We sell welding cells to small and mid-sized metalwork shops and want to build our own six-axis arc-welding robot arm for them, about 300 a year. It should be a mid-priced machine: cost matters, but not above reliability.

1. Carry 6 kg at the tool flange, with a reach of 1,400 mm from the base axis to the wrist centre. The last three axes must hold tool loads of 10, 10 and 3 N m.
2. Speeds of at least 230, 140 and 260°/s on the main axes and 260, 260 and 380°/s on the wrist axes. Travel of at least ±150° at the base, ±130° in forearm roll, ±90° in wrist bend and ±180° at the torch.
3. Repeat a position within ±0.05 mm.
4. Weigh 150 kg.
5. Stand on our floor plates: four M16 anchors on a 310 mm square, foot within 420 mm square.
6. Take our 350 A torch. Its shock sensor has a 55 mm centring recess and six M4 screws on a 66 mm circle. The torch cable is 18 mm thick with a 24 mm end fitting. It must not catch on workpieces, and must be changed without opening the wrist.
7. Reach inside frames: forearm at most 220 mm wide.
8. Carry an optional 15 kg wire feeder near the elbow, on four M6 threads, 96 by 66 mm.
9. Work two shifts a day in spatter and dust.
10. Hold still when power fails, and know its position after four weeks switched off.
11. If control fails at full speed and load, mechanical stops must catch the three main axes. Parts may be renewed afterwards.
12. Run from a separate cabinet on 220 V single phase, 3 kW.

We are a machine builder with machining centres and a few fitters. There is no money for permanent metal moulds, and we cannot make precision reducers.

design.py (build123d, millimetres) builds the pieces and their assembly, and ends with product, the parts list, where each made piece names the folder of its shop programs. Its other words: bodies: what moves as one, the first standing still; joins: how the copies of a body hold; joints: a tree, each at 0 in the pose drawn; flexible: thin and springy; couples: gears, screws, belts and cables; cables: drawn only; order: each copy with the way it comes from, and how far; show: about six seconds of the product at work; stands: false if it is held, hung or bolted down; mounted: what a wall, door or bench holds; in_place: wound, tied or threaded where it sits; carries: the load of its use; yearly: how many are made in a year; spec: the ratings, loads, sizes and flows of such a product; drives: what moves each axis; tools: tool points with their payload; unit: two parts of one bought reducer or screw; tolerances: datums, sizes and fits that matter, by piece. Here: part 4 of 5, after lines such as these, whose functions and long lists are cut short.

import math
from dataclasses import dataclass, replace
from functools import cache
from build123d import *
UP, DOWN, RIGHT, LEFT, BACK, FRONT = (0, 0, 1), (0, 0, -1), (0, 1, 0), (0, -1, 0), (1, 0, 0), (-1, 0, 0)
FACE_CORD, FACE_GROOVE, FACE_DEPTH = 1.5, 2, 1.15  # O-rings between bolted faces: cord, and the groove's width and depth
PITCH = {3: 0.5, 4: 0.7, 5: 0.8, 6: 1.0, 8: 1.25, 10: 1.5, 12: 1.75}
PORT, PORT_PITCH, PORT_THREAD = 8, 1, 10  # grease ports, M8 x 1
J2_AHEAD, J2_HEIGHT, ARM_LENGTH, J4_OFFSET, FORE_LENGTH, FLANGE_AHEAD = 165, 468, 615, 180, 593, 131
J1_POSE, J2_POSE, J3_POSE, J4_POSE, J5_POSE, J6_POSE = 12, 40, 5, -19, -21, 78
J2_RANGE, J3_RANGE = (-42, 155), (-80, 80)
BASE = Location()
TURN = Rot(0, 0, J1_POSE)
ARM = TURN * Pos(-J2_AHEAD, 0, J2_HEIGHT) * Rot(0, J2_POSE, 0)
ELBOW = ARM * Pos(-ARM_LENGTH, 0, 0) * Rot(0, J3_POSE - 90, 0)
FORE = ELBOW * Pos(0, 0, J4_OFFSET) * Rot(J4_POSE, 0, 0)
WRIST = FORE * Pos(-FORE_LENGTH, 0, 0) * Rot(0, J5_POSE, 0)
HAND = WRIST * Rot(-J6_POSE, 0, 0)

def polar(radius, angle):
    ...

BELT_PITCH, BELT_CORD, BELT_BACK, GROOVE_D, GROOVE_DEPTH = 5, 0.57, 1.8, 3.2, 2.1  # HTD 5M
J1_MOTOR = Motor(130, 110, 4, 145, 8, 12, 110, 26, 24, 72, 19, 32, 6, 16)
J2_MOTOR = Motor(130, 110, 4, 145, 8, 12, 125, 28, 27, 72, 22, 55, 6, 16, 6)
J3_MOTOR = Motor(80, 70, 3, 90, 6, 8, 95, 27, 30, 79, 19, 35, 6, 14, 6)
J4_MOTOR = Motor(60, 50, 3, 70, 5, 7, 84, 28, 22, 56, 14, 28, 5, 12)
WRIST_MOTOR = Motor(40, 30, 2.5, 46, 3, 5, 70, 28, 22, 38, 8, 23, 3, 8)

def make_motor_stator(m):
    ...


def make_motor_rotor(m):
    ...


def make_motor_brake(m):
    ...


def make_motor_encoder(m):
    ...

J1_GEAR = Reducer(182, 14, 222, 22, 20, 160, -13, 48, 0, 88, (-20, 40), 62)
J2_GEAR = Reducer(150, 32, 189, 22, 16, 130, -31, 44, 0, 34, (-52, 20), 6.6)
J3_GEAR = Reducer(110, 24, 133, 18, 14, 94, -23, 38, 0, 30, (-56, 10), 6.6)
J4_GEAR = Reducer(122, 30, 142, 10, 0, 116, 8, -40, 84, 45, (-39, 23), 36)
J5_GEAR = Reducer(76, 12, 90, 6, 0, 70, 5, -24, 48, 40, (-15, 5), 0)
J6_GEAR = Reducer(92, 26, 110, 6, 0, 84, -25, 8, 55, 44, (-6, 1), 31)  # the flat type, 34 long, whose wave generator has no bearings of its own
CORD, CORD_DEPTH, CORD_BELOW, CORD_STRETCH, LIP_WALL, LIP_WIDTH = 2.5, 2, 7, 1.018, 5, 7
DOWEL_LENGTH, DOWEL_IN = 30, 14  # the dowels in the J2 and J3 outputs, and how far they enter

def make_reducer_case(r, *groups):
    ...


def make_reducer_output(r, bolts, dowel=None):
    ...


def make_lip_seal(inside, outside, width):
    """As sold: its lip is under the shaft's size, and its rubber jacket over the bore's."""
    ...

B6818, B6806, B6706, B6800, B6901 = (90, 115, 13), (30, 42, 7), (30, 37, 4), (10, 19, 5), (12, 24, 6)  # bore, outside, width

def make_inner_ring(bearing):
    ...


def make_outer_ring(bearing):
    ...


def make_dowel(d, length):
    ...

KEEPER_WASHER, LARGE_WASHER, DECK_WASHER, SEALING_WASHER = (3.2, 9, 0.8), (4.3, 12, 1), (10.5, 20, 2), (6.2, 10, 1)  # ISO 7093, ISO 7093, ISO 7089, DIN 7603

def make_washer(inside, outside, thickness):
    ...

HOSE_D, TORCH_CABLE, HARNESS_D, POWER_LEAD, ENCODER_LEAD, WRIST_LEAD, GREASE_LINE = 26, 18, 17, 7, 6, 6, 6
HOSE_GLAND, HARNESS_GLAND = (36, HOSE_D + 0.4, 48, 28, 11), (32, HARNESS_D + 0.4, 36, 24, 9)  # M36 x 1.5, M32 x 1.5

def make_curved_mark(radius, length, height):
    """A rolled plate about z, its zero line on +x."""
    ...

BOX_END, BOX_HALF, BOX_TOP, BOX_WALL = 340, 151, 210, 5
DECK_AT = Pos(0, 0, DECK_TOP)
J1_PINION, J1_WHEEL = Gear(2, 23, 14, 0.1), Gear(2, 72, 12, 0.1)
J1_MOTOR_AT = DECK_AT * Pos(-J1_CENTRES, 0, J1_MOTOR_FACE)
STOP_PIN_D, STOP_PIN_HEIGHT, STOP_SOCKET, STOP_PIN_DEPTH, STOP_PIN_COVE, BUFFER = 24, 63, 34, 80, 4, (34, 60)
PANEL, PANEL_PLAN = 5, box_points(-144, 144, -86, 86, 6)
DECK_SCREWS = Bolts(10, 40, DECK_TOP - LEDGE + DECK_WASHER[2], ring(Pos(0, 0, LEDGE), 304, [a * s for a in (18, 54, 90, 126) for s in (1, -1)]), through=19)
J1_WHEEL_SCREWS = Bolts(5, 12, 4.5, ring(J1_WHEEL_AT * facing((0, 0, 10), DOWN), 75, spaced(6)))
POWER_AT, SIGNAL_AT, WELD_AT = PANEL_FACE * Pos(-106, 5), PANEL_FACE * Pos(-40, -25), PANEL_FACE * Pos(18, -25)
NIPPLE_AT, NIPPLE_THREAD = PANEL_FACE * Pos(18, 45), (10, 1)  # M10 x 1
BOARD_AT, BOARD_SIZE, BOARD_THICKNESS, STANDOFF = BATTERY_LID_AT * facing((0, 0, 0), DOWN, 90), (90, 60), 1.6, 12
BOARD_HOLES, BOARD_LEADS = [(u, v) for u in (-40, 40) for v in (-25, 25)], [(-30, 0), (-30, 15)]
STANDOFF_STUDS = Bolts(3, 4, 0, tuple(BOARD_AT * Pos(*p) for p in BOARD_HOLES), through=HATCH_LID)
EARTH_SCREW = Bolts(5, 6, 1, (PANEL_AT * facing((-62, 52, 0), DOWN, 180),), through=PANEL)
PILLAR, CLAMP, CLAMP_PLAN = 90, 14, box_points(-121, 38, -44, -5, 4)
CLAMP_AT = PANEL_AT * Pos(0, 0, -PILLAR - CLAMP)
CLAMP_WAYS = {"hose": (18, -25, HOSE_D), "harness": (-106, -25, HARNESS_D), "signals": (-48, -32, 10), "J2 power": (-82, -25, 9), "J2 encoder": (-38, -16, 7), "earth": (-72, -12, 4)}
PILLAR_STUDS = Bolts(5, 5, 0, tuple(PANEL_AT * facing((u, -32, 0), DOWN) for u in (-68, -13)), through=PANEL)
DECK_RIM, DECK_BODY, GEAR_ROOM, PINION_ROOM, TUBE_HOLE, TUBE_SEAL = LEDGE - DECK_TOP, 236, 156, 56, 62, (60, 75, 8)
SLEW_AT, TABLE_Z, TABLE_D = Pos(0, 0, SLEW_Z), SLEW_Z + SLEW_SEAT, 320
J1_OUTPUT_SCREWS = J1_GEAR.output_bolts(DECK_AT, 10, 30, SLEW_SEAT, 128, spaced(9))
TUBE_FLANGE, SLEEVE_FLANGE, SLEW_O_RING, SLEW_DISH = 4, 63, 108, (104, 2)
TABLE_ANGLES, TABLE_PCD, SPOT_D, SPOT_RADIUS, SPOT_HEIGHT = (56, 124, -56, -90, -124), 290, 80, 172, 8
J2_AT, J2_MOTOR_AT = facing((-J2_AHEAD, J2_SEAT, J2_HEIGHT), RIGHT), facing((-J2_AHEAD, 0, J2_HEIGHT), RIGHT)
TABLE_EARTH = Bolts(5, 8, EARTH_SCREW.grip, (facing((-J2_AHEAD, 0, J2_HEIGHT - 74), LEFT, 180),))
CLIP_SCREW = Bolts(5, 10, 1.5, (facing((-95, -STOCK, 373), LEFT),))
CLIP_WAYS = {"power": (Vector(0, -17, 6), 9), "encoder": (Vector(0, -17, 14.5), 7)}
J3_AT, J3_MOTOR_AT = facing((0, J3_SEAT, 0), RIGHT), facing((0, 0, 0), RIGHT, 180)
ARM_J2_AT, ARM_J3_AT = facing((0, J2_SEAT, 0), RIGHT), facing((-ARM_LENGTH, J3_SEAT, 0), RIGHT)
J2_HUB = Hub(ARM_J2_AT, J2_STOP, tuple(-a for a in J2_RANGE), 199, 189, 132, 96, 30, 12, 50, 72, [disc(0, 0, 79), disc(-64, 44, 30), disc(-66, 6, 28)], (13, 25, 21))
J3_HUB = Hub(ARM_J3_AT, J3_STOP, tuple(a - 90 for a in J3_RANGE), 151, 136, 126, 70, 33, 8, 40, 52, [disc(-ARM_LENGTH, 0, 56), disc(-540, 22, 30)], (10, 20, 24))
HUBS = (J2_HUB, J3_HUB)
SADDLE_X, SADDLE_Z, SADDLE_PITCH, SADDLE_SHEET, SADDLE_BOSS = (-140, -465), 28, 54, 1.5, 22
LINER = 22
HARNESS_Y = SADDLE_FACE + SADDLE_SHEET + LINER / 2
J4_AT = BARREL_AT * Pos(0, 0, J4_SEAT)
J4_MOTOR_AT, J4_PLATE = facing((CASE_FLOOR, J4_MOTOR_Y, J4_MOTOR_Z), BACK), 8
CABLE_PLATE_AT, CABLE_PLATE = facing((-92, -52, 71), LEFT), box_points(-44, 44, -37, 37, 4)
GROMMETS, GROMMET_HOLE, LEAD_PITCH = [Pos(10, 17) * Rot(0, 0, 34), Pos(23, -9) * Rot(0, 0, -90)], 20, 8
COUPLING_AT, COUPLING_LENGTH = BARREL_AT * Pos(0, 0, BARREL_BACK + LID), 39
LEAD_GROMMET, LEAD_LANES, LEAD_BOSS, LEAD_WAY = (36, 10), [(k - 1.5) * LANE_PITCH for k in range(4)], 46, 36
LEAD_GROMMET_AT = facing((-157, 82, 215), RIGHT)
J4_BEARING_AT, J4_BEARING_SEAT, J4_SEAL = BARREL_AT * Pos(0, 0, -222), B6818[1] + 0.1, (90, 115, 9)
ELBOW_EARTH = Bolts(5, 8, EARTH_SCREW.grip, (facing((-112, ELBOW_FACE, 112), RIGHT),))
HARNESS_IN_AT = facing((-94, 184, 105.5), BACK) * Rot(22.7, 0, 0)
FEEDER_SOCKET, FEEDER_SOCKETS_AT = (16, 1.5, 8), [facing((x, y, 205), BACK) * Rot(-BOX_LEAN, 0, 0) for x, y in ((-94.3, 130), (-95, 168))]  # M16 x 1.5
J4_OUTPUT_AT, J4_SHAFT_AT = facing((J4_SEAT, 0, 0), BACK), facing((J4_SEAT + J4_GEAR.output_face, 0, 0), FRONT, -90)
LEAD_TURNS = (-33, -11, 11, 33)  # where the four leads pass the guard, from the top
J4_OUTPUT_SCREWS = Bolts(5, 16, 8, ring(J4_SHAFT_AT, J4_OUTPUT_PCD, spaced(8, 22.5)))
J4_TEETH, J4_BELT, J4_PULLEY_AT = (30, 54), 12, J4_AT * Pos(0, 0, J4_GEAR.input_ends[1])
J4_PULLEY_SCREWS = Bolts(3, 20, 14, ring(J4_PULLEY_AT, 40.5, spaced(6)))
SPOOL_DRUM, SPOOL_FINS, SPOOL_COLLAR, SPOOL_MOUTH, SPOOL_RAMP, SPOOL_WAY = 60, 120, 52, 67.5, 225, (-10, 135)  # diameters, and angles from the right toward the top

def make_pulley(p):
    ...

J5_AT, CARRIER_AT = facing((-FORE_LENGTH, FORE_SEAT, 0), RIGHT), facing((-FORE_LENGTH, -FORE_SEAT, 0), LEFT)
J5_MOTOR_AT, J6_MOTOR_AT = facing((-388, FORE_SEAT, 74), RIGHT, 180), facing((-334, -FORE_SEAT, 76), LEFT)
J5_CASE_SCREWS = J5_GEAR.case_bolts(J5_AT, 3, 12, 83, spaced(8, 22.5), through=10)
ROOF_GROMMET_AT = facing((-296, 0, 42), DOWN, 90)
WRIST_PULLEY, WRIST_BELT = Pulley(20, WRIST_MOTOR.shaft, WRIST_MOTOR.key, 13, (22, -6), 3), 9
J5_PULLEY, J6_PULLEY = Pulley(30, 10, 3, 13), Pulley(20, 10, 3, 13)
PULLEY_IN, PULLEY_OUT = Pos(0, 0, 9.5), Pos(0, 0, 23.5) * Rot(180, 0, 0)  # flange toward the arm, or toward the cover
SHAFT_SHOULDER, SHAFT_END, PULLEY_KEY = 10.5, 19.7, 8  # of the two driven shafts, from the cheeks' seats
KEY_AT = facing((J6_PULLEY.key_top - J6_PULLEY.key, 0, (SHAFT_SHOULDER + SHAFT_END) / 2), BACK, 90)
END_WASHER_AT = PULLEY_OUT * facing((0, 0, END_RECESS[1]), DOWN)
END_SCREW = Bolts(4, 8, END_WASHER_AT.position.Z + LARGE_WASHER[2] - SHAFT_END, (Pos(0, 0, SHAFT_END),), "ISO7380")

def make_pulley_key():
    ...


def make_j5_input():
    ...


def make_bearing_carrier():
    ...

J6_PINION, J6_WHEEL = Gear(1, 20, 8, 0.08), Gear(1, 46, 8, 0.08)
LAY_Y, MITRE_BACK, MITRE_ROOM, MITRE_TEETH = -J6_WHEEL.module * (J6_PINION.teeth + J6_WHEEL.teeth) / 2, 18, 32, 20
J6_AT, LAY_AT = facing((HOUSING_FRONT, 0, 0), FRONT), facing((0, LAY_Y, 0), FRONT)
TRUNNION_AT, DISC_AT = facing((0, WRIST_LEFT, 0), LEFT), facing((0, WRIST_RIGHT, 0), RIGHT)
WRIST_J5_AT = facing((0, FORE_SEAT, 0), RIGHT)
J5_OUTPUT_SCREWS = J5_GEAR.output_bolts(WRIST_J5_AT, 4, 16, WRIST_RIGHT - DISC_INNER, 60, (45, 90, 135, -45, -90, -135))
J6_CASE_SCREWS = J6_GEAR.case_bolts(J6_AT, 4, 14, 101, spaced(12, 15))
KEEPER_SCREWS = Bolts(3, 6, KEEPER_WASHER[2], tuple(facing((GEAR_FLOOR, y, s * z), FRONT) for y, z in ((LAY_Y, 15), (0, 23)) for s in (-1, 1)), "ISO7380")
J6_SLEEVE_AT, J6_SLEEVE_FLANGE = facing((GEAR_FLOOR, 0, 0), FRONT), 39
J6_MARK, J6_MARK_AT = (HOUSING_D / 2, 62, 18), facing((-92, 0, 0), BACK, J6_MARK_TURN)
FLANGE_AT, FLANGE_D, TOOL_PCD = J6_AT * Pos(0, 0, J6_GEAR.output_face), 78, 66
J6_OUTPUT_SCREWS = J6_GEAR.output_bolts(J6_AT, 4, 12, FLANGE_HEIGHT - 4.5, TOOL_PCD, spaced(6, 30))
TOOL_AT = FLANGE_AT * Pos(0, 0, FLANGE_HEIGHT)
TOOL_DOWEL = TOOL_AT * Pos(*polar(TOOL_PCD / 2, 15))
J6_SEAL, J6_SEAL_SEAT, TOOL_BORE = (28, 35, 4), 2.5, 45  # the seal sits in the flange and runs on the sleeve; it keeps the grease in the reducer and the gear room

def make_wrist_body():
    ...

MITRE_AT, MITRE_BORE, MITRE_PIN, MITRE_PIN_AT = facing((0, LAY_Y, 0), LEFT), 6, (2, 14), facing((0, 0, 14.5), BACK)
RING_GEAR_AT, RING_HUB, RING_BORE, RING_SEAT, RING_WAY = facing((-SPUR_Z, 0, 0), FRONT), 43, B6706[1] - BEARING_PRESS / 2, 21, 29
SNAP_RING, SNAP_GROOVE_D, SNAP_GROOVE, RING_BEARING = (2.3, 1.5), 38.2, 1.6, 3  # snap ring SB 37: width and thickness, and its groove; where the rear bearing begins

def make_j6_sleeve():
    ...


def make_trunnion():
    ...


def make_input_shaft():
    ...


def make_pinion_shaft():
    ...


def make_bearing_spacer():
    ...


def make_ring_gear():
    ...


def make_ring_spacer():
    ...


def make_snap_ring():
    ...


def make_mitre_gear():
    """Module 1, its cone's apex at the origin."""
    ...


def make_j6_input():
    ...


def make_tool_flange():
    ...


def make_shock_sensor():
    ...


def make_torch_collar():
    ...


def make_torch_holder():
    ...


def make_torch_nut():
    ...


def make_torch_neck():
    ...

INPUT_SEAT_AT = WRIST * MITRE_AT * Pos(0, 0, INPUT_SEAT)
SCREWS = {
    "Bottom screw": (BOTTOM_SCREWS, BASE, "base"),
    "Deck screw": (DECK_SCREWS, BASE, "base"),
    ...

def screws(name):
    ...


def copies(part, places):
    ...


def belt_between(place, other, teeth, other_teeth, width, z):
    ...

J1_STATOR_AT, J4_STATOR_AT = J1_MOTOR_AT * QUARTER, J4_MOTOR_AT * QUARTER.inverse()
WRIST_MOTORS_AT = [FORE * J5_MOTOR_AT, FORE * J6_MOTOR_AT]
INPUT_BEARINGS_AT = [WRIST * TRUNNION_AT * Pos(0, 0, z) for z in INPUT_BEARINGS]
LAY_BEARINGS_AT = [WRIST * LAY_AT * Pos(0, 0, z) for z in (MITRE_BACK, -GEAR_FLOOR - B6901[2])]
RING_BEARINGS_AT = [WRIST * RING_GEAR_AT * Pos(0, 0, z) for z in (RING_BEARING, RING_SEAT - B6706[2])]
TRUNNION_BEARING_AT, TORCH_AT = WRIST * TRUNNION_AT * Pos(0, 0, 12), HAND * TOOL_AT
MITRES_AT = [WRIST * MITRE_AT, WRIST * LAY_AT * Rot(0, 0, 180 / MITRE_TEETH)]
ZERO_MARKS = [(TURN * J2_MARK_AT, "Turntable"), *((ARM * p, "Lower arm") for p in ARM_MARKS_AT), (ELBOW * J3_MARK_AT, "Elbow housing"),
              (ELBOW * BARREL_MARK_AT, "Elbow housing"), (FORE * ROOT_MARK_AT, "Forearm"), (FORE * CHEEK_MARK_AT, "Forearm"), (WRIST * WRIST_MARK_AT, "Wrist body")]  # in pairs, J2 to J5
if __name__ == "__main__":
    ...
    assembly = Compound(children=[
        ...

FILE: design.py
        *copies(make_motor_stator(WRIST_MOTOR), WRIST_MOTORS_AT),  # Wrist stator
        *copies(make_motor_rotor(WRIST_MOTOR), WRIST_MOTORS_AT),  # Wrist rotor
        *copies(make_motor_brake(WRIST_MOTOR), WRIST_MOTORS_AT),  # Wrist brake
        *copies(make_motor_encoder(WRIST_MOTOR), WRIST_MOTORS_AT),  # Wrist encoder
        *copies(make_pulley(WRIST_PULLEY), [p * PULLEY_IN for p in WRIST_MOTORS_AT]),  # Wrist pulley
        FORE * J5_AT * PULLEY_OUT * make_pulley(J5_PULLEY),  # J5 pulley-1
        INPUT_SEAT_AT * PULLEY_OUT * make_pulley(J6_PULLEY),  # J6 pulley-1
        INPUT_SEAT_AT * KEY_AT * make_pulley_key(),  # Pulley key-1
        *copies(make_washer(*LARGE_WASHER), [p * END_WASHER_AT for p in (FORE * J5_AT, INPUT_SEAT_AT)]),  # Pulley washer
        belt_between(FORE * J5_MOTOR_AT, FORE * J5_AT, WRIST_PULLEY.teeth, J5_PULLEY.teeth, WRIST_BELT, 12),  # J5 belt-1
        belt_between(FORE * J6_MOTOR_AT, FORE * CARRIER_AT, WRIST_PULLEY.teeth, J6_PULLEY.teeth, WRIST_BELT, 12),  # J6 belt-1
        FORE * J5_AT * make_reducer_case(J5_GEAR, J5_CASE_SCREWS.seen_from(J5_AT)),  # J5 reducer case-1
        FORE * J5_AT * make_j5_input(),  # J5 wave generator-1
        WRIST * WRIST_J5_AT * make_reducer_output(J5_GEAR, J5_OUTPUT_SCREWS.seen_from(WRIST_J5_AT)),  # J5 reducer output-1
        FORE * CARRIER_AT * make_bearing_carrier(),  # Bearing carrier-1
        TRUNNION_BEARING_AT * make_inner_ring(B6806),  # Trunnion bearing inner ring-1
        TRUNNION_BEARING_AT * make_outer_ring(B6806),  # Trunnion bearing outer ring-1
        WRIST * make_wrist_body(),  # Wrist body-1
        WRIST * J6_MARK_AT * make_curved_mark(*J6_MARK),  # J6 zero mark-1
        WRIST * TRUNNION_AT * make_trunnion(),  # Trunnion-1
        WRIST * MITRE_AT * make_input_shaft(),  # Input shaft-1
        *copies(make_inner_ring(B6800), INPUT_BEARINGS_AT),  # Input bearing inner ring
        *copies(make_outer_ring(B6800), INPUT_BEARINGS_AT),  # Input bearing outer ring
        *copies(make_mitre_gear(), MITRES_AT),  # Mitre gear
        *copies(make_dowel(*MITRE_PIN), [p * MITRE_PIN_AT * Pos(0, 0, -MITRE_PIN[1] / 2) for p in MITRES_AT]),  # Mitre pin
        MITRES_AT[1] * make_pinion_shaft(),  # Pinion shaft-1
        *copies(make_inner_ring(B6901), LAY_BEARINGS_AT),  # Pinion bearing inner ring
        *copies(make_outer_ring(B6901), LAY_BEARINGS_AT),  # Pinion bearing outer ring
        LAY_BEARINGS_AT[0] * Pos(0, 0, B6901[2]) * make_bearing_spacer(),  # Bearing spacer-1
        *copies(make_washer(*KEEPER_WASHER), [WRIST * p for p in KEEPER_SCREWS.places]),  # Keeper washer
        WRIST * J6_SLEEVE_AT * make_j6_sleeve(),  # J6 sleeve-1
        WRIST * RING_GEAR_AT * make_ring_gear(),  # Ring gear-1
        *copies(make_inner_ring(B6706), RING_BEARINGS_AT),  # Ring gear bearing inner ring
        *copies(make_outer_ring(B6706), RING_BEARINGS_AT),  # Ring gear bearing outer ring
        RING_BEARINGS_AT[0] * Pos(0, 0, B6706[2]) * make_ring_spacer(),  # Ring spacer-1
        RING_BEARINGS_AT[0] * make_snap_ring(),  # Snap ring-1
        HAND * FLANGE_AT * Pos(0, 0, J6_SEAL_SEAT) * make_lip_seal(*J6_SEAL),  # J6 oil seal-1
        WRIST * J6_AT * make_reducer_case(J6_GEAR, J6_CASE_SCREWS.seen_from(J6_AT)),  # J6 reducer case-1
        WRIST * J6_AT * make_j6_input(),  # J6 wave generator-1
        HAND * J6_AT * make_reducer_output(J6_GEAR, J6_OUTPUT_SCREWS.seen_from(J6_AT)),  # J6 reducer output-1
        HAND * FLANGE_AT * make_tool_flange(),  # Tool flange-1
        HAND * TOOL_DOWEL * Pos(0, 0, -6) * make_dowel(4, 10),  # Tool dowel-1
        TORCH_AT * make_shock_sensor(),  # Shock sensor-1
        TORCH_AT * make_torch_collar(),  # Torch collar-1
        TORCH_AT * make_torch_holder(),  # Torch holder-1
        TORCH_AT * make_torch_nut(),  # Torch nut-1
        TORCH_AT * make_torch_neck(),  # Torch neck-1
        *screws("Bottom screw"),  # Bottom screw
        *screws("Deck screw"),  # Deck screw
        *screws("J1 case screw"),  # J1 case screw
        *screws("J1 motor screw"),  # J1 motor screw
        *screws("Stop screw"),  # Stop screw
        *screws("Panel screw"),  # Panel screw
        *screws("Name plate screw"),  # Name plate screw
        *screws("Connector screw"),  # Connector screw
        *screws("Socket screw"),  # Socket screw
        *screws("Battery lid screw"),  # Battery lid screw
        *screws("Earth screw"),  # Earth screw
        *screws("Board screw"),  # Board screw
        *screws("Clamp screw"),  # Clamp screw
        *screws("Centre gear screw"),  # Centre gear screw
        *screws("Pinion set screw"),  # Pinion set screw
        *screws("J1 output screw"),  # J1 output screw
        *screws("Tube screw"),  # Tube screw
        *screws("J1 grease plug"),  # J1 grease plug
        *screws("Turntable screw"),  # Turntable screw
        *screws("J2 case screw"),  # J2 case screw
        *screws("J2 stop screw"),  # J2 stop screw
        *screws("Clip screw"),  # Clip screw
        *screws("Eyebolt hole screw"),  # Eyebolt hole screw
        *screws("J2 motor screw"),  # J2 motor screw
        *screws("Turntable earth screw"),  # Turntable earth screw
        *screws("Cap screw"),  # Cap screw
        *screws("Long hood screw"),  # Long hood screw
        *screws("Short hood screw"),  # Short hood screw
        *screws("Gland plate screw"),  # Gland plate screw
        *screws("J2 shaft screw"),  # J2 shaft screw
        *screws("J2 output screw"),  # J2 output screw
        *screws("J3 output screw"),  # J3 output screw
        *screws("J2 buffer screw"),  # J2 buffer screw
        *screws("J3 buffer screw"),  # J3 buffer screw
        *screws("J2 grease plug"),  # J2 grease plug
        *screws("J3 grease plug"),  # J3 grease plug
        *screws("Saddle screw"),  # Saddle screw
        *screws("Blanking screw"),  # Blanking screw
        *screws("J3 case screw"),  # J3 case screw
        *screws("J3 stop screw"),  # J3 stop screw
        *screws("J3 motor screw"),  # J3 motor screw
        *screws("J4 case screw"),  # J4 case screw
        *screws("J4 motor screw"),  # J4 motor screw
        *screws("J4 plate screw"),  # J4 plate screw
        *screws("Tension screw"),  # Tension screw
        *screws("Lid screw"),  # Lid screw
        *screws("Coupling screw"),  # Coupling screw
        *screws("Junction box screw"),  # Junction box screw
        *screws("Box blanking screw"),  # Box blanking screw
        *screws("Terminal screw"),  # Terminal screw
        *screws("Elbow earth screw"),  # Elbow earth screw
        *screws("Cable plate screw"),  # Cable plate screw
        *screws("J3 shaft screw"),  # J3 shaft screw
        *screws("J4 pulley screw"),  # J4 pulley screw
        *screws("J4 set screw"),  # J4 set screw
        *screws("J4 output screw"),  # J4 output screw
        *screws("J4 stop screw"),  # J4 stop screw
        *screws("Root screw"),  # Root screw
        *screws("J5 case screw"),  # J5 case screw
        *screws("Carrier screw"),  # Carrier screw
        *screws("J5 motor screw"),  # J5 motor screw
        *screws("J6 motor screw"),  # J6 motor screw
        *screws("J5 plate screw"),  # J5 plate screw
        *screws("J6 plate screw"),  # J6 plate screw
        *screws("Right cover screw"),  # Right cover screw
        *screws("Left cover screw"),  # Left cover screw
        *screws("J5 motor set screw"),  # J5 motor set screw
        *screws("J6 motor set screw"),  # J6 motor set screw
        *screws("J5 pulley screw"),  # J5 pulley screw
        *screws("J6 pulley screw"),  # J6 pulley screw
        *screws("J5 output screw"),  # J5 output screw
        *screws("Trunnion screw"),  # Trunnion screw
        *screws("Wrist blanking screw"),  # Wrist blanking screw
        *screws("Keeper screw"),  # Keeper screw
        *screws("J6 case screw"),  # J6 case screw
        *screws("Ring gear screw"),  # Ring gear screw
        *screws("J6 output screw"),  # J6 output screw
        *screws("Torch screw"),  # Torch screw
    ])

# ================================================================ the product
NAVY, GREY, BLACK, STEEL, ALUMINIUM, BRASS = "#262b3d paint", "#4a4b4d paint", "#1c1c1e paint", "steel", "aluminium", "brass"
MANY = {"Standoff": 4, "Harness gland": 2, "Zero mark": len(ZERO_MARKS), "J2 curved washer": 3, "J3 curved washer": 3, "Saddle": 2, "Saddle liner": 2, "Grommet": 2,
        "Keeper washer": 4, "Tube washer": 4, "Sealing washer": 3, "Earth lug": 3, "Large motor O-ring": 2, "Deck washer": len(DECK_SCREWS.places), "Turntable washer": len(TABLE_ANGLES),
        "Clamp pillar": 2, "J2 buffer": 2, "J3 buffer": 2, "Feeder socket": 2, "Lead grommet": 2,
        "Input bearing inner ring": 2, "Input bearing outer ring": 2, "Pinion bearing inner ring": 2, "Pinion bearing outer ring": 2, "Wrist motor plate": 2,
        "Ring gear bearing inner ring": 2, "Ring gear bearing outer ring": 2, "Wrist stator": 2, "Wrist brake": 2, "Wrist encoder": 2} | {name: len(group[0].places) for name, group in SCREWS.items()}


def every(*names):
    """All copies of the pieces named; a name with a number stands for that copy."""
    return [copy for n in names for copy in ([n] if n[-1].isdigit() else [f"{n}-{k + 1}" for k in range(MANY.get(n, 1))])]


def body(name, *pieces):
    return every(*pieces, *(screw for screw, group in SCREWS.items() if group[2] == name))


def point(place, x=0, y=0, z=0):
    return [round(v, 3) for v in (place * Pos(x, y, z)).position]


def heading(place, way=UP):
    return [round(v, 6) for v in (place * Pos(*way)).position - place.position]


def made(name, material, finish):
    return {name: {"folder": name.lower().replace(" ", "_"), "material": material, "finish": finish}}


def bought(name, sold_as, material, finish, grams=None, threads=None):
    return {name: {"bought": sold_as, "material": material, "finish": finish} | ({"grams": grams} if grams else {}) | ({"threads": threads} if threads else {})}


def thread(d, z0, z1, male=False, pitch=None, place=BASE):
    return {"male": male, "d": d, "pitch": pitch or PITCH[d], "from": point(place, z=z0), "to": point(place, z=z1)}


def tapped(bolts, place):
    return [thread(bolts.size, 0, -bolts.depth, place=p) for p in bolts.seen_from(place).places]


def servo(joint, m, rating, brake, grams, cap=BLACK):
    sold_as = f"AC servo motor {rating}, 5000 rpm at most, {m.frame} mm frame, 200 V, with shaft seal, thermal protector, 24 V brake {brake} N m and 17-bit multi-turn absolute encoder"
    end = [thread(m.end_screw, m.shaft_length, m.shaft_length - 16)] if m.end_screw else None
    return (bought(f"{joint} stator", sold_as, "steel", BLACK, round(grams * 0.58)) | bought(f"{joint} rotor", sold_as, "steel", STEEL, round(grams * 0.22), end)
            | bought(f"{joint} brake", sold_as, "steel", BLACK, round(grams * 0.16)) | bought(f"{joint} encoder", sold_as, "aluminium", cap, round(grams * 0.04)))


def reducer(joint, sold_as, grams, inlet, output_threads, input_threads=None):
    return (bought(f"{joint} reducer case", sold_as, "steel", "blackened steel", grams[0])
            | bought(f"{joint} reducer output", sold_as, "steel", "blackened steel", grams[1], output_threads)
            | bought(f"{joint} {inlet}", sold_as, "steel", STEEL, grams[2], input_threads))


def lip_seal(name, inside, outside, width, source=""):
    return bought(name, f"rotary shaft oil seal FKM {inside} x {outside} x {width}{source}", "rubber FKM", "#5a3426 rubber")


def o_ring(name, inside, cord=FACE_CORD):
    return bought(name, f"O-ring NBR {inside} x {cord}", "rubber NBR", "black rubber")


def bearing(name, sold_as):
    return {f"{name} bearing {ring} ring": {"bought": sold_as, "material": "steel"} for ring in ("inner", "outer")}


def belt(name, teeth, other_teeth, place, other, width):
    centres = math.hypot(*point(place.inverse() * other)[:2])
    length = 2 * centres + (teeth + other_teeth) * BELT_PITCH / 2 + ((teeth - other_teeth) * BELT_PITCH / math.tau) ** 2 / centres
    return bought(name, f"toothed belt HTD {round(length / BELT_PITCH) * BELT_PITCH}-5M-{width}, 5 mm pitch", "rubber CR", "black rubber")


def put(place, way, travel, *names):
    return {"put": [c for n in names for c in ([n] if n[0] == "@" else every(n))], "from": heading(place, way), "travel": travel}


def first(*names):
    return {"put": every(*names)}


def drive_in(*names):
    """Each group of screws goes in along its own axis."""
    return [put(SCREWS[n][1] * SCREWS[n][0].places[0], UP, SCREWS[n][0].length + 4, n) for n in names]


def group(name, *steps):
    return {"group": name, "steps": list(steps)}


def motor_parts(joint, copy=1):
    return [f"{joint} {part}-{copy}" for part in ("stator", "rotor", "brake", "encoder")]


def motor_case(joint, copy=1):
    return [f"{joint} {part}-{copy}" for part in ("stator", "brake", "encoder")]


def rings(name, copy=1):
    return [f"{name} bearing {ring} ring-{copy}" for ring in ("inner", "outer")]


def cycloid_steps(joint, place):
    return [first(f"{joint} reducer case", f"{joint} reducer output", f"{joint} reducer input"), put(place, UP, 20, f"{joint} oil seal"),
            {"put": every(f"{joint} O-ring"), "in_place": "opened"}]  # stretched over the pilot


def wave_parts(joint):
    return [f"{joint} reducer case", f"{joint} reducer output", f"{joint} wave generator"]


def stop_steps(joint, place):
    return [put(place, UP, 30, f"{joint} stop"), *drive_in(f"{joint} case screw", f"{joint} stop screw")]


def wrist_motor_steps(joint, copy, place):
    return [group(f"{joint} motor", first(*motor_parts("Wrist", copy)), put(place, UP, 30, f"Wrist motor plate-{copy}"), *drive_in(f"{joint} motor screw"),
                  put(place, UP, 25, f"Wrist pulley-{copy}"), *drive_in(f"{joint} motor set screw")),
            put(place, UP, 140, f"@{joint} motor"), *drive_in(f"{joint} plate screw")]


def hinge(name, on, moves, place, span=None, pose=0, way=UP):
    return {"name": name, "type": "hinge", "on": on, "moves": moves, "at": point(place), "axis": heading(place, way)} | ({"range": [v - pose for v in span]} if span else {})


FRAMES = {"base": BASE, "turntable": TURN, "lower arm": ARM, "elbow": ELBOW, "forearm": FORE, "wrist": WRIST}
BEND = 3.15  # the least bend radius, in cable diameters
RAMP_END, TURN_IN = 62, ((0.5, 23), (13, -2))  # a wrist lead leaves the spool's ramp this many degrees before its hole in the guard, and turns into it round two corners (forward, degrees before)


def on(link, *corners):
    """Corners of a cable's way, in a link's frame; a fourth figure is a wider bend radius."""
    return [(link, (FRAMES[link] * Pos(*c[:3])).position, c[3] if len(c) > 3 else 0) for c in corners]


def plug(place, motor, tip, way, reach):
    """The last two corners of a lead that comes to a motor's socket from the given side."""
    face = tip if way == BACK else tip - Vector(motor.socket / 2, 0, 0) + Vector(way) * (0.7 * motor.socket)
    return point(place, *(face + Vector(way) * reach)), point(place, *face)


def grommet(k, side, inside, outside):
    """Two corners in line with one of a grommet's holes."""
    return [point(CABLE_PLATE_AT * GROMMETS[k], side * LEAD_PITCH / 2, 0, w) for w in (-inside, outside)]


def clamped(name, before, after):
    """Two corners in line with a way through the base's cable clamp."""
    return [point(CLAMP_AT, *CLAMP_WAYS[name][:2], w) for w in (CLAMP + before, -after)]


def clipped(name, before, after):
    """The same for the turntable's clip."""
    return [point(CLIP_SCREW.places[0], *(CLIP_WAYS[name][0] + Vector(u, 0, 0))) for u in (before, -after)]


def cable(d, *legs, finish="black rubber", bend=BEND):
    """A cable that runs straight from corner to corner and is bent round each."""
    corners = [c for leg in legs for c in leg]
    ways = [(b[1] - a[1]).normalized() for a, b in zip(corners, corners[1:])]
    through = [(*corners[0][:2], ways[0])]
    for (link, at, radius), before, after in zip(corners[1:], ways, ways[1:]):
        lead = (radius or bend * d) * math.tan(math.radians(before.get_angle(after)) / 2)
        through += [(link, at - before * lead, before), (link, at + after * lead, after)]
    through.append((*corners[-1][:2], ways[-1]))
    through = [p for p, q in zip(through, through[1:]) if (q[1] - p[1]).dot(p[2]) > 1] + through[-1:]
    return {"d": d, "finish": finish, "through": [[link, [round(v, 2) for v in at], [round(v, 4) for v in way]] for link, at, way in through]}


def wrist_lead(k, start, *tail):
    """From the terminal block through a grommet, round its lane like a clock spring, under the spool's bar and the tie, and through guard, root seal and a second grommet.

    The spring is 550 long, and winds and unwinds from one hard stop of J4 to the other between radii of 33 and 67."""
    lane, side, hole, steps = LEAD_GROMMET_AT.position.X + LEAD_LANES[k], LEAD_LANES[3 - k], 90 + LEAD_TURNS[k], 12
    spiral = [(66 - 30 * t ** 1.3, 82 + (SPOOL_RAMP + 360 + J4_POSE - 82) * t) for t in (n / steps for n in range(steps + 1))]
    outer = [(lane, y, J4_OFFSET + z, 0.85 * r) for r, a in spiral[:7] for y, z in [polar(r, a)]]
    inner = [(lane, *polar(r, a - J4_POSE), 0.85 * r) for r, a in spiral[7:]]
    count, height = 4 + k // 2, LEAD_GROMMET_AT.position.Z
    ramp = [(lane, *polar(r, SPOOL_RAMP + a), 0.7 * r) for n in range(count) for a in [(hole + 360 - RAMP_END - SPOOL_RAMP) * (n + 1) / count] for r in [31.2 + polar(4.2, a)[0]]]
    return cable(WRIST_LEAD, on("elbow", (start[0], 116, start[1]), (start[0], 150 - 4 * k, start[1]), (lane, 150 - 4 * k, height), (lane, 61, height, 35), *outer),
                 on("forearm", *inner, *ramp, *((lane - forward, *polar(25, hole - before)) for forward, before in TURN_IN),
                    (-200, *polar(25, hole), 150), (-232, *polar(22.5, hole), 150), (-260, *polar(22.5, hole), 60),
                    (ROOF_GROMMET_AT.position.X, side, 21), (ROOF_GROMMET_AT.position.X, side, tail[0]), *tail[1:]))


J1_RATIO, J2_RATIO, J3_RATIO, J4_RATIO, J5_RATIO, J6_RATIO = 32.54, 129, 81, 50, 50, 30
EARTH = "green and yellow plastic"
TORCH, SADDLE = "robot MIG torch 350 A, gas cooled, with shock sensor and insulating flange", f"two-hole cable saddle {LINER} mm with back strap, and rubber liner for a cable of {HARNESS_D} mm"

product = {
    "name": "Six-axis welding robot arm",
    "yearly": 300,
    "pieces": {
        **made("Base", "cast iron", NAVY),
        **made("Bottom plate", "aluminium 5052-H32", ALUMINIUM),
        **made("Name plate", "aluminium 5052-H32", ALUMINIUM),
        **made("Stop block", "steel C45", NAVY),
        **made("Stop pin", "alloy steel 42CrMo4", "blackened steel"),
        **made("Panel gasket", "foam", "black rubber"),  # closed-cell EPDM
        **made("Battery gasket", "rubber NBR", "black rubber"),
        **made("Battery lid", "mild steel S235", NAVY),
        **made("Connector plate", "mild steel S235", NAVY),
        **made("Battery board", "FR4", "green"),
        **made("Deck", "aluminium A356", ALUMINIUM),
        **made("J1 pinion", "alloy steel 42CrMo4", STEEL),
        **made("Centre gear", "alloy steel 42CrMo4", STEEL),
        **made("Slew plate", "ductile iron", NAVY),
        **made("Cable tube", "steel C45", "blackened steel"),
        **made("Cable sleeve", "acetal (POM)", "black plastic"),
        **made("Turntable", "ductile iron", NAVY),
        **made("Motor cap", "aluminium A356", NAVY),
        **made("Hood", "aluminium A356", NAVY),
        **made("Gland plate", "aluminium 6061-T6", ALUMINIUM),
        **made("J1 zero mark", "aluminium 5052-H32", ALUMINIUM),
        **made("J4 zero mark", "aluminium 5052-H32", ALUMINIUM),
        **made("J6 zero mark", "aluminium 5052-H32", ALUMINIUM),
        **made("Zero mark", "aluminium 5052-H32", ALUMINIUM),
        **made("Lower arm", "aluminium A356", NAVY),
        **made("J2 curved washer", "steel C45", "zinc steel"),
        **made("J3 curved washer", "steel C45", "zinc steel"),
        **made("J2 stop", "alloy steel 42CrMo4", NAVY),
        **made("J3 stop", "alloy steel 42CrMo4", NAVY),
        **made("J2 buffer", "acetal (POM)", "black plastic"),
        **made("J3 buffer", "acetal (POM)", "black plastic"),
        **made("Elbow housing", "aluminium A356", NAVY),
        **made("Belt lid", "aluminium 5052-H32", NAVY),
        **made("Cable plate", "aluminium 5052-H32", ALUMINIUM),
        **made("Junction box", "aluminium A356", GREY),
        **made("J4 motor plate", "aluminium 6061-T6", ALUMINIUM),
        **made("J4 motor pulley", "aluminium 6061-T6", ALUMINIUM),
        **made("J4 pulley", "aluminium 6061-T6", ALUMINIUM),
        **made("J4 shaft", "steel C45", "blackened steel"),
        **made("J4 sleeve", "acetal (POM)", "black plastic"),
        **made("Lead spool", "PA12", "black plastic"),
        "Lead liner": made("Lead liner", "PA12", "black plastic")["Lead liner"] | {"flexible": True},
        **made("Forearm", "aluminium A356", NAVY),
        **made("Root seal", "rubber NBR", "black rubber"),
        **made("Right cover", "aluminium A356", NAVY),
        **made("Left cover", "aluminium A356", NAVY),
        **made("Wrist motor plate", "mild steel S235", "zinc steel"),
        **made("Wrist pulley", "aluminium 6061-T6", ALUMINIUM),
        **made("J5 pulley", "aluminium 6061-T6", ALUMINIUM),
        **made("J6 pulley", "aluminium 6061-T6", ALUMINIUM),
        **made("Bearing carrier", "aluminium 6061-T6", "black anodised aluminium"),
        **made("Wrist body", "aluminium A356", NAVY),
        **made("Trunnion", "steel C45", "blackened steel"),
        **made("Input shaft", "alloy steel 42CrMo4", STEEL),
        **made("Pinion shaft", "case-hardening steel 16MnCr5", STEEL),
        **made("Bearing spacer", "aluminium 6061-T6", ALUMINIUM),
        **made("J6 sleeve", "steel C45", "blackened steel"),
        **made("Ring gear", "case-hardening steel 16MnCr5", STEEL),
        **made("Ring spacer", "aluminium 6061-T6", ALUMINIUM),
        **made("Tool flange", "steel C45", "blackened steel"),
        **servo("J1", J1_MOTOR, "1.5 kW 4.8 N m 3000 rpm", 8, 6200),
        **servo("J2", J2_MOTOR, "2 kW 6.4 N m 3000 rpm", 12, 7400),
        **servo("J3", J3_MOTOR, "1 kW 3.2 N m 3000 rpm", 3.8, 3400, "#e4e4e4 paint"),
        **servo("J4", J4_MOTOR, "400 W 1.27 N m 3000 rpm", 1.3, 1700),
        **servo("Wrist", WRIST_MOTOR, "150 W 0.48 N m 3000 rpm", 0.48, 750),
        # J1's main bearings allow a tilt of 1,764 N m in work and 3,528 in an emergency stop; the arm asks about 1,360, and 2,300 at J2's peak
        **reducer("J1", f"hollow cycloidal reducer, 50C class, {J1_RATIO}:1, 490 N m, with angular contact main bearings", (4900, 6400, 1200), "reducer input",
                  tapped(J1_OUTPUT_SCREWS, DECK_AT), tapped(J1_WHEEL_SCREWS, DECK_AT)),
        **reducer("J2", f"cycloidal reducer, 80N class, {J2_RATIO}:1, 784 N m, with angular contact main bearings", (3300, 5650, 350), "reducer input", tapped(J2_HUB.bolts, ARM_J2_AT)),
        **reducer("J3", f"cycloidal reducer, 25N class, {J3_RATIO}:1, 245 N m, with angular contact main bearings", (1350, 2200, 250), "reducer input", tapped(J3_HUB.bolts, ARM_J3_AT)),
        **reducer("J4", f"hollow strain wave reducer size 32, {J4_RATIO}:1, bore {J4_GEAR.bore}, sealed, with crossed roller bearing", (700, 3480, 320), "wave generator",
                  tapped(J4_OUTPUT_SCREWS, J4_OUTPUT_AT), tapped(J4_PULLEY_SCREWS, J4_AT)),
        **reducer("J5", f"strain wave reducer size 20, {J5_RATIO}:1, sealed, with crossed roller bearing and keyed input shaft", (165, 580, 205), "wave generator",
                  tapped(J5_OUTPUT_SCREWS, WRIST_J5_AT), tapped(END_SCREW, BASE)),
        **reducer("J6", f"hollow strain wave reducer size 25, {J6_RATIO}:1, flat open type 110 x 34 with crossed roller bearing, its wave generator drilled for six M3", (320, 920, 60), "wave generator",
                  tapped(J6_OUTPUT_SCREWS, J6_AT)),
        **{k: v for joint, r in (("J1", J1_GEAR), ("J2", J2_GEAR), ("J3", J3_GEAR)) for k, v in (
            lip_seal(f"{joint} oil seal", r.output, r.output + 2 * LIP_WALL, LIP_WIDTH, ", from the reducer's maker")
            | o_ring(f"{joint} O-ring", round((r.pilot - 2 * CORD_DEPTH) / CORD_STRETCH), CORD)).items()},
        **o_ring("Large motor O-ring", J1_MOTOR.pilot),
        **o_ring("J3 motor O-ring", J3_MOTOR.pilot),
        **o_ring("Tube O-ring", TUBE_SEAL[0]),
        **o_ring("J1 output O-ring", SLEW_O_RING),
        **o_ring("J2 output O-ring", J2_HUB.o_ring),
        **o_ring("J3 output O-ring", J3_HUB.o_ring),
        **lip_seal("Tube seal", *TUBE_SEAL),
        **lip_seal("J4 oil seal", *J4_SEAL),
        **lip_seal("J6 oil seal", *J6_SEAL),
        **bearing("J4", "deep groove ball bearing 6818-2RS, 90 x 115 x 13"),
        **bearing("Trunnion", "deep groove ball bearing 6806-2RS, 30 x 42 x 7"),
        **bearing("Input", "deep groove ball bearing 6800-2RS C3, 10 x 19 x 5"),
        **bearing("Ring gear", "deep groove ball bearing 6706-2RS, 30 x 37 x 4"),
        **bearing("Pinion", "deep groove ball bearing 6901-2RS, 12 x 24 x 6"),
        **belt("J4 belt", *J4_TEETH, J4_MOTOR_AT, J4_AT, J4_BELT),
        **belt("J5 belt", WRIST_PULLEY.teeth, J5_PULLEY.teeth, J5_MOTOR_AT, J5_AT, WRIST_BELT),
        **belt("J6 belt", WRIST_PULLEY.teeth, J6_PULLEY.teeth, J6_MOTOR_AT, CARRIER_AT, WRIST_BELT),
        **bought("Mitre gear", f"carburised mitre gear, module 1, {MITRE_TEETH} teeth, bore {MITRE_BORE}, with pin hole", "case-hardening steel 16MnCr5", STEEL),
        **bought("Stop buffer", f"polyurethane buffer sleeve {STOP_PIN_D} x {BUFFER[0]} x {BUFFER[1]}", "TPU", "black rubber"),
        **{k: v for joint, hub in zip(("J2", "J3"), HUBS) for k, v in bought(
            f"{joint} dowel", f"hardened and ground dowel pin ISO 8734 {hub.size} m6 x {DOWEL_LENGTH}, one end relieved as a diamond pin", "bearing steel 100Cr6", STEEL).items()},
        "Snap ring": bought("Snap ring", f"snap ring for bores SB {B6706[1]}, {SNAP_RING[0]} x {SNAP_RING[1]}", "spring steel", "blackened steel")["Snap ring"] | {"flexible": True},
        **bought("Pulley key", f"parallel key DIN 6885 A 3 x 3 x {PULLEY_KEY}", "steel C45", STEEL),
        **bought("Fill plug", "taper screw plug DIN 906 M8 x 1", "steel", "blackened steel", None, [thread(PORT, 0, -8, True, PORT_PITCH)]),
        **bought("Grease elbow", "swivel elbow M8 x 1 for a 6 mm grease line", "brass", BRASS, None, [thread(PORT, 0, -7, True, PORT_PITCH)]),
        **bought("Grease nipple", "grease nipple DIN 71412 on a bulkhead union M10 x 1 for a 6 mm line", "steel", "zinc steel", None, [thread(NIPPLE_THREAD[0], 0, -PANEL, True, NIPPLE_THREAD[1])]),
        **bought("Power connector", "heavy-duty connector size 24B, 46 poles and earth, 16 A 500 V, with hood", "aluminium", NAVY, 520),
        **bought("Encoder socket", "screened round flange socket, 32 poles, 5 A", "aluminium", BLACK, 60),
        **bought("Welding socket", "central welding socket 350 A in an insulating flange, with gas and wire passages", "brass", BLACK, 220),
        **bought("Torch coupling", "rear coupling of a MIG torch cable 350 A, in an insulating flange, with gas and wire passages", "brass", BLACK, 140),
        **bought("Feeder socket", "round panel socket M16, 4 poles, 7 A, with cap", "brass", BLACK, 15, [thread(FEEDER_SOCKET[0], 0, -FEEDER_SOCKET[2], True, FEEDER_SOCKET[1])]),
        **bought("Terminal block", "plug-in terminal block, four keyed 16-pole plugs with crimp contacts, 8 A 400 V", "PA6", "#3f8a4a plastic", 90),
        **bought("Earth lug", "ring terminal M5 for 4 mm2", "copper", "tin"),
        **bought("Standoff", "hexagon standoff M3 x 12, male and female", "brass", BRASS, None, [thread(3, 0, -STANDOFF_STUDS.length, True), thread(3, STANDOFF, STANDOFF - 7.5)]),
        **bought("Clamp pillar", f"hexagon standoff M5 x {PILLAR}, male and female", "steel", "zinc steel", None, [thread(5, 0, -PILLAR_STUDS.length, True), thread(5, PILLAR, PILLAR - 12.5)]),
        **bought("Cable clamp", f"split strain-relief frame with slit inserts for cables of {HOSE_D}, {HARNESS_D}, 10, 9, 7 and 4 mm", "PA6", "black plastic"),
        **bought("Lead clip", "rubber-lined P-clip for two cables of 9 and 7 mm", "steel", "zinc steel"),
        **bought("Cable tie", "cable tie 4.8 x 200", "PA6", "black plastic"),
        **bought("Hose gland", "conduit gland M36 x 1.5", "PA6", "black plastic", None, [thread(HOSE_GLAND[0], 0, -HOSE_GLAND[-1], True, 1.5)]),
        **bought("Harness gland", "cable gland M32 x 1.5", "PA6", "black plastic", None, [thread(HARNESS_GLAND[0], 0, -HARNESS_GLAND[-1], True, 1.5)]),
        **bought("Grommet", "slit grommet for a 20 mm hole, gripping two cables of 7 and 6 mm", "rubber NBR", "black rubber"),
        **bought("Lead grommet", "slit sealing insert for a 36 mm hole, gripping four cables of 6 mm", "rubber NBR", "black rubber"),
        **bought("Saddle", SADDLE, "steel", "zinc steel"),
        **bought("Saddle liner", SADDLE, "rubber EPDM", "black rubber"),
        **bought("Shock sensor", TORCH, "aluminium", "#2e2e2c paint", 520),
        **bought("Torch collar", TORCH, "brass", BRASS, 380),
        **bought("Torch holder", TORCH, "PA6-GF30", "black plastic", 60),
        **bought("Torch nut", TORCH, "brass", BRASS, 130),
        **bought("Torch neck", TORCH, "brass", BRASS, 300),
        **bought("Keeper washer", "large washer ISO 7093 3.2 x 9 x 0.8", "steel", "zinc steel"),
        **bought("Tube washer", "large washer ISO 7093 4.3 x 12 x 1", "steel", "zinc steel"),
        **bought("Pulley washer", "large washer ISO 7093 4.3 x 12 x 1", "steel", "zinc steel"),
        "Deck washer": {"bought": "ISO7089 M10", "finish": "zinc steel"},
        "Turntable washer": {"bought": "ISO7089 M12", "finish": "zinc steel"},
        **bought("Sealing washer", "copper sealing washer DIN 7603 6 x 10 x 1", "copper", "copper"),
        "Mitre pin": {"bought": "ISO2338 2x14"},
        "Tool dowel": {"bought": "ISO2338 4x10"},
        **{name: {"bought": f"{b.standard} M{b.size}x{b.length}", "finish": "zinc steel"} for name, (b, _, _) in SCREWS.items()},
    },
    "bodies": {
        "base": body("base", "Base"),
        "j1 rotor": body("j1 rotor", "J1 rotor", "J1 pinion"),
        "j1 input": body("j1 input", "J1 reducer input", "Centre gear"),
        "turntable": body("turntable", "Turntable", "J1 reducer output", "Slew plate", "Cable tube", "Cable sleeve", "Motor cap", "Hood", "Gland plate", "Hose gland", "Harness gland-1",
                          "J1 zero mark", "Zero mark-1", *motor_case("J2"), "J2 reducer case", "J2 oil seal", "J2 O-ring",
                          "J1 output O-ring", "Tube O-ring", "Tube washer", "Large motor O-ring-2", "Earth lug-2", "Sealing washer-1", "Fill plug-1", "Lead clip", "J2 stop", "Turntable washer"),
        "j2 rotor": body("j2 rotor", "J2 rotor", "J2 reducer input"),
        "lower arm": body("lower arm", "Lower arm", "J2 reducer output", "J3 reducer output", "J2 curved washer", "J3 curved washer", "Saddle", "Saddle liner", "Zero mark-2", "Zero mark-3",
                          "J2 output O-ring", "J3 output O-ring", "Sealing washer-2", "Sealing washer-3", "J2 dowel", "J3 dowel", "J2 buffer", "J3 buffer"),
        "elbow": body("elbow", "Elbow housing", *motor_case("J3"), "J3 reducer case", "J3 oil seal", "J3 O-ring", "Belt lid", "Cable plate", "Grommet", "Junction box", "Terminal block",
                      "Harness gland-2", "J4 zero mark", "Zero mark-4", "J4 motor plate", *motor_case("J4"), "J4 belt", "J4 reducer case", "J4 bearing outer ring", "J4 oil seal",
                      "J3 motor O-ring", "Earth lug-3", "Zero mark-5", "Fill plug-2", "J3 stop", "Torch coupling", "Feeder socket", "Lead grommet-1", "Lead liner"),
        "j3 rotor": body("j3 rotor", "J3 rotor", "J3 reducer input"),
        "j4 rotor": body("j4 rotor", "J4 rotor", "J4 motor pulley"),
        "j4 input": body("j4 input", "J4 wave generator", "J4 pulley"),
        "forearm": body("forearm", "Forearm", "J4 reducer output", "J4 shaft", "J4 sleeve", "J4 bearing inner ring", "Right cover", "Left cover", "Zero mark-6", "Zero mark-7", "Wrist motor plate",
                        "Wrist stator", "Wrist brake", "Wrist encoder", "J5 belt", "J6 belt", "J5 reducer case", "Bearing carrier", "Trunnion bearing outer ring",
                        "Root seal", "Lead spool", "Cable tie", "Lead grommet-2"),
        "j5 rotor": body("j5 rotor", "Wrist rotor-1", "Wrist pulley-1"),
        "j5 input": body("j5 input", "J5 wave generator", "J5 pulley", "Pulley washer-1"),
        "j6 rotor": body("j6 rotor", "Wrist rotor-2", "Wrist pulley-2"),
        "wrist": body("wrist", "Wrist body", "J5 reducer output", "J6 zero mark", "Trunnion", "Trunnion bearing inner ring", "Input bearing outer ring", "Pinion bearing outer ring",
                      "Bearing spacer", "Keeper washer", "J6 sleeve", "Ring gear bearing inner ring", "J6 reducer case", "Zero mark-8", "Fill plug-3", "Fill plug-4"),
        "j6 shaft": body("j6 shaft", "Input shaft", "Input bearing inner ring", "Mitre gear-1", "Mitre pin-1", "J6 pulley", "Pulley key", "Pulley washer-2"),
        "j6 pinion": body("j6 pinion", "Pinion shaft", "Pinion bearing inner ring", "Mitre gear-2", "Mitre pin-2"),
        "j6 input": body("j6 input", "J6 wave generator", "Ring gear", "Ring gear bearing outer ring", "Ring spacer", "Snap ring"),
        "hand": body("hand", "Tool flange", "J6 oil seal", "J6 reducer output", "Tool dowel", "Shock sensor", "Torch collar", "Torch holder", "Torch nut", "Torch neck"),
    },
    "joins": [
        *([f"{joint} oil seal-1", f"{joint} reducer case-1", "press"] for joint in ("J1", "J2", "J3")),
        ["Stop pin-1", "Base-1", "glue"],  # a slip fit with retaining compound, which adds no hoop stress to the iron
        ["Stop buffer-1", "Stop pin-1", "press"],
        ["Tube seal-1", "Deck-1", "press"],
        ["J4 oil seal-1", "Elbow housing-1", "press"],
        ["J4 bearing outer ring-1", "Elbow housing-1", "glue"],  # retaining compound, which sets with the ring in line with the reducer's bearing
        ["J4 bearing inner ring-1", "J4 shaft-1", "press"],
        ["Trunnion bearing inner ring-1", "Trunnion-1", "press"],
        ["Trunnion bearing outer ring-1", "Bearing carrier-1", "glue"],  # likewise
        *([f"{name} bearing inner ring-{k}", f"{name} shaft-1", "press"] for name in ("Input", "Pinion") for k in (1, 2)),
        *([copy, "Ring gear-1", "press"] for copy in every("Ring gear bearing outer ring")),
        *([copy, "J6 sleeve-1", "glue"] for copy in every("Ring gear bearing inner ring")),  # likewise
        ["Snap ring-1", "Ring gear-1", "snap"],
        ["Mitre pin-1", "Mitre gear-1", "press"],
        ["Mitre pin-2", "Mitre gear-2", "press"],
        ["Mitre pin-1", "Input shaft-1", "press"],
        ["Mitre pin-2", "Pinion shaft-1", "press"],
        ["J6 oil seal-1", "Tool flange-1", "press"],
        ["Tool dowel-1", "Tool flange-1", "press"],
        *([f"{joint} dowel-1", "Lower arm-1", "press"] for joint in ("J2", "J3")),
        ["Lead grommet-1", "Elbow housing-1", "press"],
        ["Lead grommet-2", "Forearm-1", "press"],
        ["Root seal-1", "Forearm-1", "press"],
        ["J4 sleeve-1", "Root seal-1", "press"],
        ["Lead spool-1", "J4 shaft-1", "glue"],
        ["Cable tie-1", "Lead spool-1", "tie"],
        ["Lead liner-1", "Elbow housing-1", "press"],
        *([copy, "Cable plate-1", "snap"] for copy in every("Grommet")),
        *([mark, link, "glue"] for mark, link in zip(every("Zero mark", "J1 zero mark", "J4 zero mark", "J6 zero mark"),
                                                     every(*(link for _, link in ZERO_MARKS), "Turntable", "Elbow housing", "Wrist body"))),
    ],

    "joints": [
        # the ranges are the controller's; hard stops stand at 171 degrees each way on J1, 2 beyond the range on J2 and J3, and at 163 on J4
        hinge("j1", "base", "turntable", SLEW_AT, (-170, 170), J1_POSE),
        hinge("j1 input", "base", "j1 input", DECK_AT),
        hinge("j1 rotor", "base", "j1 rotor", J1_MOTOR_AT),
        hinge("j2", "turntable", "lower arm", TURN * J2_AT, J2_RANGE, J2_POSE),
        hinge("j2 rotor", "turntable", "j2 rotor", TURN * J2_MOTOR_AT),
        hinge("j3", "lower arm", "elbow", ELBOW * J3_AT, J3_RANGE, J3_POSE),
        hinge("j3 rotor", "elbow", "j3 rotor", ELBOW * J3_MOTOR_AT),
        hinge("j4", "elbow", "forearm", ELBOW * J4_AT, (-150, 150), J4_POSE),
        hinge("j4 input", "elbow", "j4 input", ELBOW * J4_AT),
        hinge("j4 rotor", "elbow", "j4 rotor", ELBOW * J4_MOTOR_AT),
        hinge("j5", "forearm", "wrist", WRIST, (-130, 105), J5_POSE, RIGHT),
        hinge("j5 input", "forearm", "j5 input", FORE * J5_AT),
        hinge("j5 rotor", "forearm", "j5 rotor", FORE * J5_MOTOR_AT),
        hinge("j6", "wrist", "hand", WRIST * J6_AT, (-220, 220), J6_POSE),
        hinge("j6 input", "wrist", "j6 input", WRIST * J6_AT),
        hinge("j6 pinion", "wrist", "j6 pinion", LAY_BEARINGS_AT[1]),
        hinge("j6 shaft", "wrist", "j6 shaft", WRIST * TRUNNION_AT),
        hinge("j6 rotor", "forearm", "j6 rotor", FORE * J6_MOTOR_AT),
    ],
    "couples": [
        {"follows": "j1 input", "drive": "j1", "ratio": J1_RATIO, "between": ["J1 reducer input-1", "J1 reducer output-1"], "unit": True},
        {"follows": "j1 rotor", "drive": "j1 input", "ratio": -J1_WHEEL.teeth / J1_PINION.teeth, "between": ["J1 pinion-1", "Centre gear-1"]},
        {"follows": "j2 rotor", "drive": "j2", "ratio": J2_RATIO, "between": ["J2 reducer input-1", "J2 reducer output-1"], "unit": True},
        {"follows": "j3 rotor", "drive": "j3", "ratio": -J3_RATIO, "between": ["J3 reducer input-1", "J3 reducer output-1"], "unit": True},
        {"follows": "j4 input", "drive": "j4", "ratio": -J4_RATIO, "between": ["J4 wave generator-1", "J4 reducer output-1"], "unit": True},
        {"follows": "j4 rotor", "drive": "j4 input", "between": ["J4 motor pulley-1", "J4 pulley-1"], "belt": "J4 belt-1"},
        {"follows": "j5 input", "drive": "j5", "ratio": -J5_RATIO, "between": ["J5 wave generator-1", "J5 reducer output-1"], "unit": True},
        {"follows": "j5 rotor", "drive": "j5 input", "between": ["Wrist pulley-1", "J5 pulley-1"], "belt": "J5 belt-1"},
        {"follows": "j6 input", "drive": "j6", "ratio": -J6_RATIO, "between": ["J6 wave generator-1", "J6 reducer output-1"], "unit": True},
        {"follows": "j6 pinion", "drive": "j6 input", "ratio": -J6_WHEEL.teeth / J6_PINION.teeth, "between": ["Pinion shaft-1", "Ring gear-1"]},
        {"follows": "j6 shaft", "drive": "j6 pinion", "ratio": -1, "between": ["Mitre gear-1", "Mitre gear-2"]},
        {"follows": "j6 rotor", "drive": "j6 shaft", "between": ["Wrist pulley-2", "J6 pulley-1"], "belt": "J6 belt-1"},  # this belt also runs when J5 bends, and the controller takes that out
    ],
    "drives": [
        {"joint": "j1", "by": ["J1 stator-1", "J1 rotor-1"], "rated": 390, "peak": 1150, "speed": 259, "brake": True},
        {"joint": "j2", "by": ["J2 stator-1", "J2 rotor-1"], "rated": 660, "peak": 1900, "speed": 160, "brake": True},
        {"joint": "j3", "by": ["J3 stator-1", "J3 rotor-1"], "rated": 205, "peak": 610, "speed": 296, "brake": True},
        {"joint": "j4", "by": ["J4 stator-1", "J4 rotor-1"], "rated": 75, "peak": 210, "speed": 294, "brake": True},
        {"joint": "j5", "by": ["Wrist stator-1", "Wrist rotor-1"], "rated": 25, "peak": 56, "speed": 294, "brake": True},
        {"joint": "j6", "by": ["Wrist stator-2", "Wrist rotor-2"], "rated": 18, "peak": 50, "speed": 427, "brake": True, "with": "j5"},
    ],
    "tools": [{"on": "Tool flange-1", "at": point(TORCH_AT), "payload_kg": 6}],
    # Supply, from the controller's cabinet (3 kW, with the fuses, the six servo drives, the brake relays and the stop button's contactor) to the rear plate:
    # - motors: three phases and earth each, 200 V; J1 9 A and J2 12 A on 1.5 mm2, J3 5 A on 0.75, J4 2.8 A on 0.5, J5 and J6 1.2 A on 0.34; the drives allow three times that for a second or two
    # - earth: 4 mm2 from the power connector to a screw each on the rear plate, the turntable and (in the harness) the elbow, and one core in each motor's power lead
    # - brakes: 24 V, 3.2 A in all, and the thermal protectors: one pair each in every motor's power lead, 0.25 mm2, or 0.14 at the wrist (0.3 A)
    # - the power connector's 46 poles: 18 phases, 6 second contacts for J1 and J2, 12 for the brakes, 2 for the chain of thermal protectors, 6 for a feeder, 2 spare
    # - encoders: 5 V, 0.9 A in all, and an RS-485 pair each, in a screen; all six on the encoder socket (24 poles and 6 screens), J3 to J6 by a screened bundle that joins the harness;
    #   at the elbow, power and signals have plugs of their own
    # - encoder backup: 3.6 V, 0.2 mA, from the battery board to the encoder socket's last two poles, for J1 and J2 and for the harness
    # - torch: 350 A, shielding gas and the shock sensor's 24 V contact in the supply hose, from the welding socket to the coupling behind J4; from there a torch cable with the wire's liner
    # - wire feeder (the welding set's, left out): it stands on the elbow's pads, takes the supply hose, and drives the wire straight into the coupling;
    #   its motor, tachometer and gas valve (24 V, 5 A) plug into the two feeder sockets
    # All cores have thin-wall ETFE: 0.14 mm2 is 0.9 across, 0.25 1.1, 0.34 1.25, 0.5 1.45, 0.75 1.7 and 4 3.6. What each sheath holds:
    # - harness, 17 over 14.6: 6 x 0.75 (J3, feeder's motor), 4 x 0.5, 8 x 0.34, 14 x 0.25 (brakes, protectors, feeder's tachometer and valve), the earth and four encoder screens of 4; 104 of 167 mm2
    #   its tightest flexing bend is 61 (3.6 diameters), between the upper saddle and the junction box with the elbow folded
    # - J3 and J4 power leads, 7 over 5.8: 4 x 0.75 (or 0.5) and 4 x 0.25; 13 of 26 mm2
    # - wrist power leads, 6 over 4.6, in a flexing grade that is rated for bends of 5 diameters: 4 x 0.34 and 4 x 0.14; 7.5 of 16.6 mm2
    # - encoder leads, 6 over 4.6, of the same grade: three pairs of 0.14 in a screen; the 10 mm bundle holds four such screens, and its sheath ends where they are laid into the harness
    # The harness and the leads are drawn in with their contacts crimped on, which pass glands and grommets and then click into their plugs.
    # The torch cable comes out backward with its coupling; the supply hose gets its end fittings after it is laid, as it stays in for the robot's life.
    "cables": [
        cable(HOSE_D, on("base", point(WELD_AT, z=-22), clamped("hose", 0, 12)[1], (-9, -1, 75)), on("turntable", (-9, -1, 333), (5, 91, 333), (5, 226, 333)),
              on("lower arm", (20, 216, 16, 300), (-135, 163, 32, 300), (-330, 171, 28, 300), (-520, 148, 20, 200), (-643, 194, 21, 150)),
              on("elbow", (46, 150, 176), (46, 0, J4_OFFSET), point(COUPLING_AT, z=0.5))),
        cable(TORCH_CABLE, on("elbow", point(COUPLING_AT, z=-COUPLING_LENGTH), (-120, 0, J4_OFFSET)), on("forearm", (-FORE_LENGTH, 0, 0, 120)), on("wrist", point(TOOL_AT, z=20))),
        cable(HARNESS_D, on("base", point(POWER_AT, 0, -30, -22), clamped("harness", 0, 28)[1], (140, -28, 104), (96, 4, 114), (14.2, 3.5, 114)), on("turntable", (14.2, 3.5, 316), (76, 50, 338), (76, 205, 338)),
              on("lower arm", (40, 224, 46, 400), (-100, HARNESS_Y, SADDLE_Z, 400), (-522, HARNESS_Y, SADDLE_Z, 180)),
              on("elbow", point(HARNESS_IN_AT, z=85), (*point(HARNESS_IN_AT, z=-80), 61), (-136, 119, 166)), bend=3.7),
        cable(10, on("base", point(SIGNAL_AT, -8, -7, -22), clamped("signals", 0, 20)[1], (148, -37, 103)), finish="green rubber"),
        cable(9, on("base", point(POWER_AT, 0, -48, -22), (300, -106, 75), (255, -100, 56), (60, 90, 56), (-30, 125, 72), *plug(J1_STATOR_AT, J1_MOTOR, J1_MOTOR.power_socket, LEFT, 34)), finish="orange rubber"),
        cable(7, on("base", point(SIGNAL_AT, 4, -8, -22), (305, -36, 85), (262, -30, 64), (190, -20, 46), (40, 60, 40), (-35, 70, 18), *plug(J1_STATOR_AT, J1_MOTOR, J1_MOTOR.encoder_socket, LEFT, 22)), finish="green rubber"),
        cable(9, on("base", point(POWER_AT, 0, -8, -22), (308, -106, 115), *clamped("J2 power", 16, 12), (185, -62, 126), (9, -18, 134)),
              on("turntable", (9, -18, 305), *clipped("power", 30, 38), (-135, -66, 385), *plug(J2_MOTOR_AT, J2_MOTOR, J2_MOTOR.power_socket, RIGHT, 45)), finish="orange rubber"),
        cable(7, on("base", point(SIGNAL_AT, 2, 9, -22), clamped("J2 encoder", 0, 12)[1], (175, -42, 134), (40, -56, 146), (0, -21, 146)),
              on("turntable", (0, -21, 296), *clipped("encoder", 18, 28), (-112, -130, 368), *plug(J2_MOTOR_AT, J2_MOTOR, J2_MOTOR.encoder_socket, RIGHT, 50)), finish="green rubber"),
        cable(4, on("base", point(POWER_AT, 0, 42, -22), point(POWER_AT, 0, 42, -50), point(EARTH_SCREW.places[0], -36, 0, 46), point(EARTH_SCREW.places[0], -36, 0, 3), point(EARTH_SCREW.places[0], -17, 0, 3)), finish=EARTH),
        cable(4, on("base", point(POWER_AT, 8, 6, -22), (312, -98, 129), *clamped("earth", 12, 8), (195, -52, 136), (160, -56, 144), (20, -70, 136), (-7, -21.5, 136)),
              on("turntable", (-7, -21.5, 290), (-45, -34, 320), (-90, -32, 360), (-120, -14, 388), point(TABLE_EARTH.places[0], -26, 0, 3), point(TABLE_EARTH.places[0], -17, 0, 3)), finish=EARTH),
        cable(4, on("elbow", *(point(ELBOW_EARTH.places[0], u, 0, w) for u, w in ((-17, 3), (-30, 3), (-30, 46))), (-119, 132, 146), (-119, 116, 146)), finish=EARTH),
        *(cable(4, on("base", point(BOARD_AT, *lead, STANDOFF + 8), point(BOARD_AT, *lead, STANDOFF + reach), (BOX_END - reach - STANDOFF, 18, 116 + rise), point(SIGNAL_AT, *pole, -reach - 15), point(SIGNAL_AT, *pole, -22)))
          for lead, reach, rise, pole in zip(BOARD_LEADS, (43, 50), (4, 10), ((10, 4), (9, -1)))),
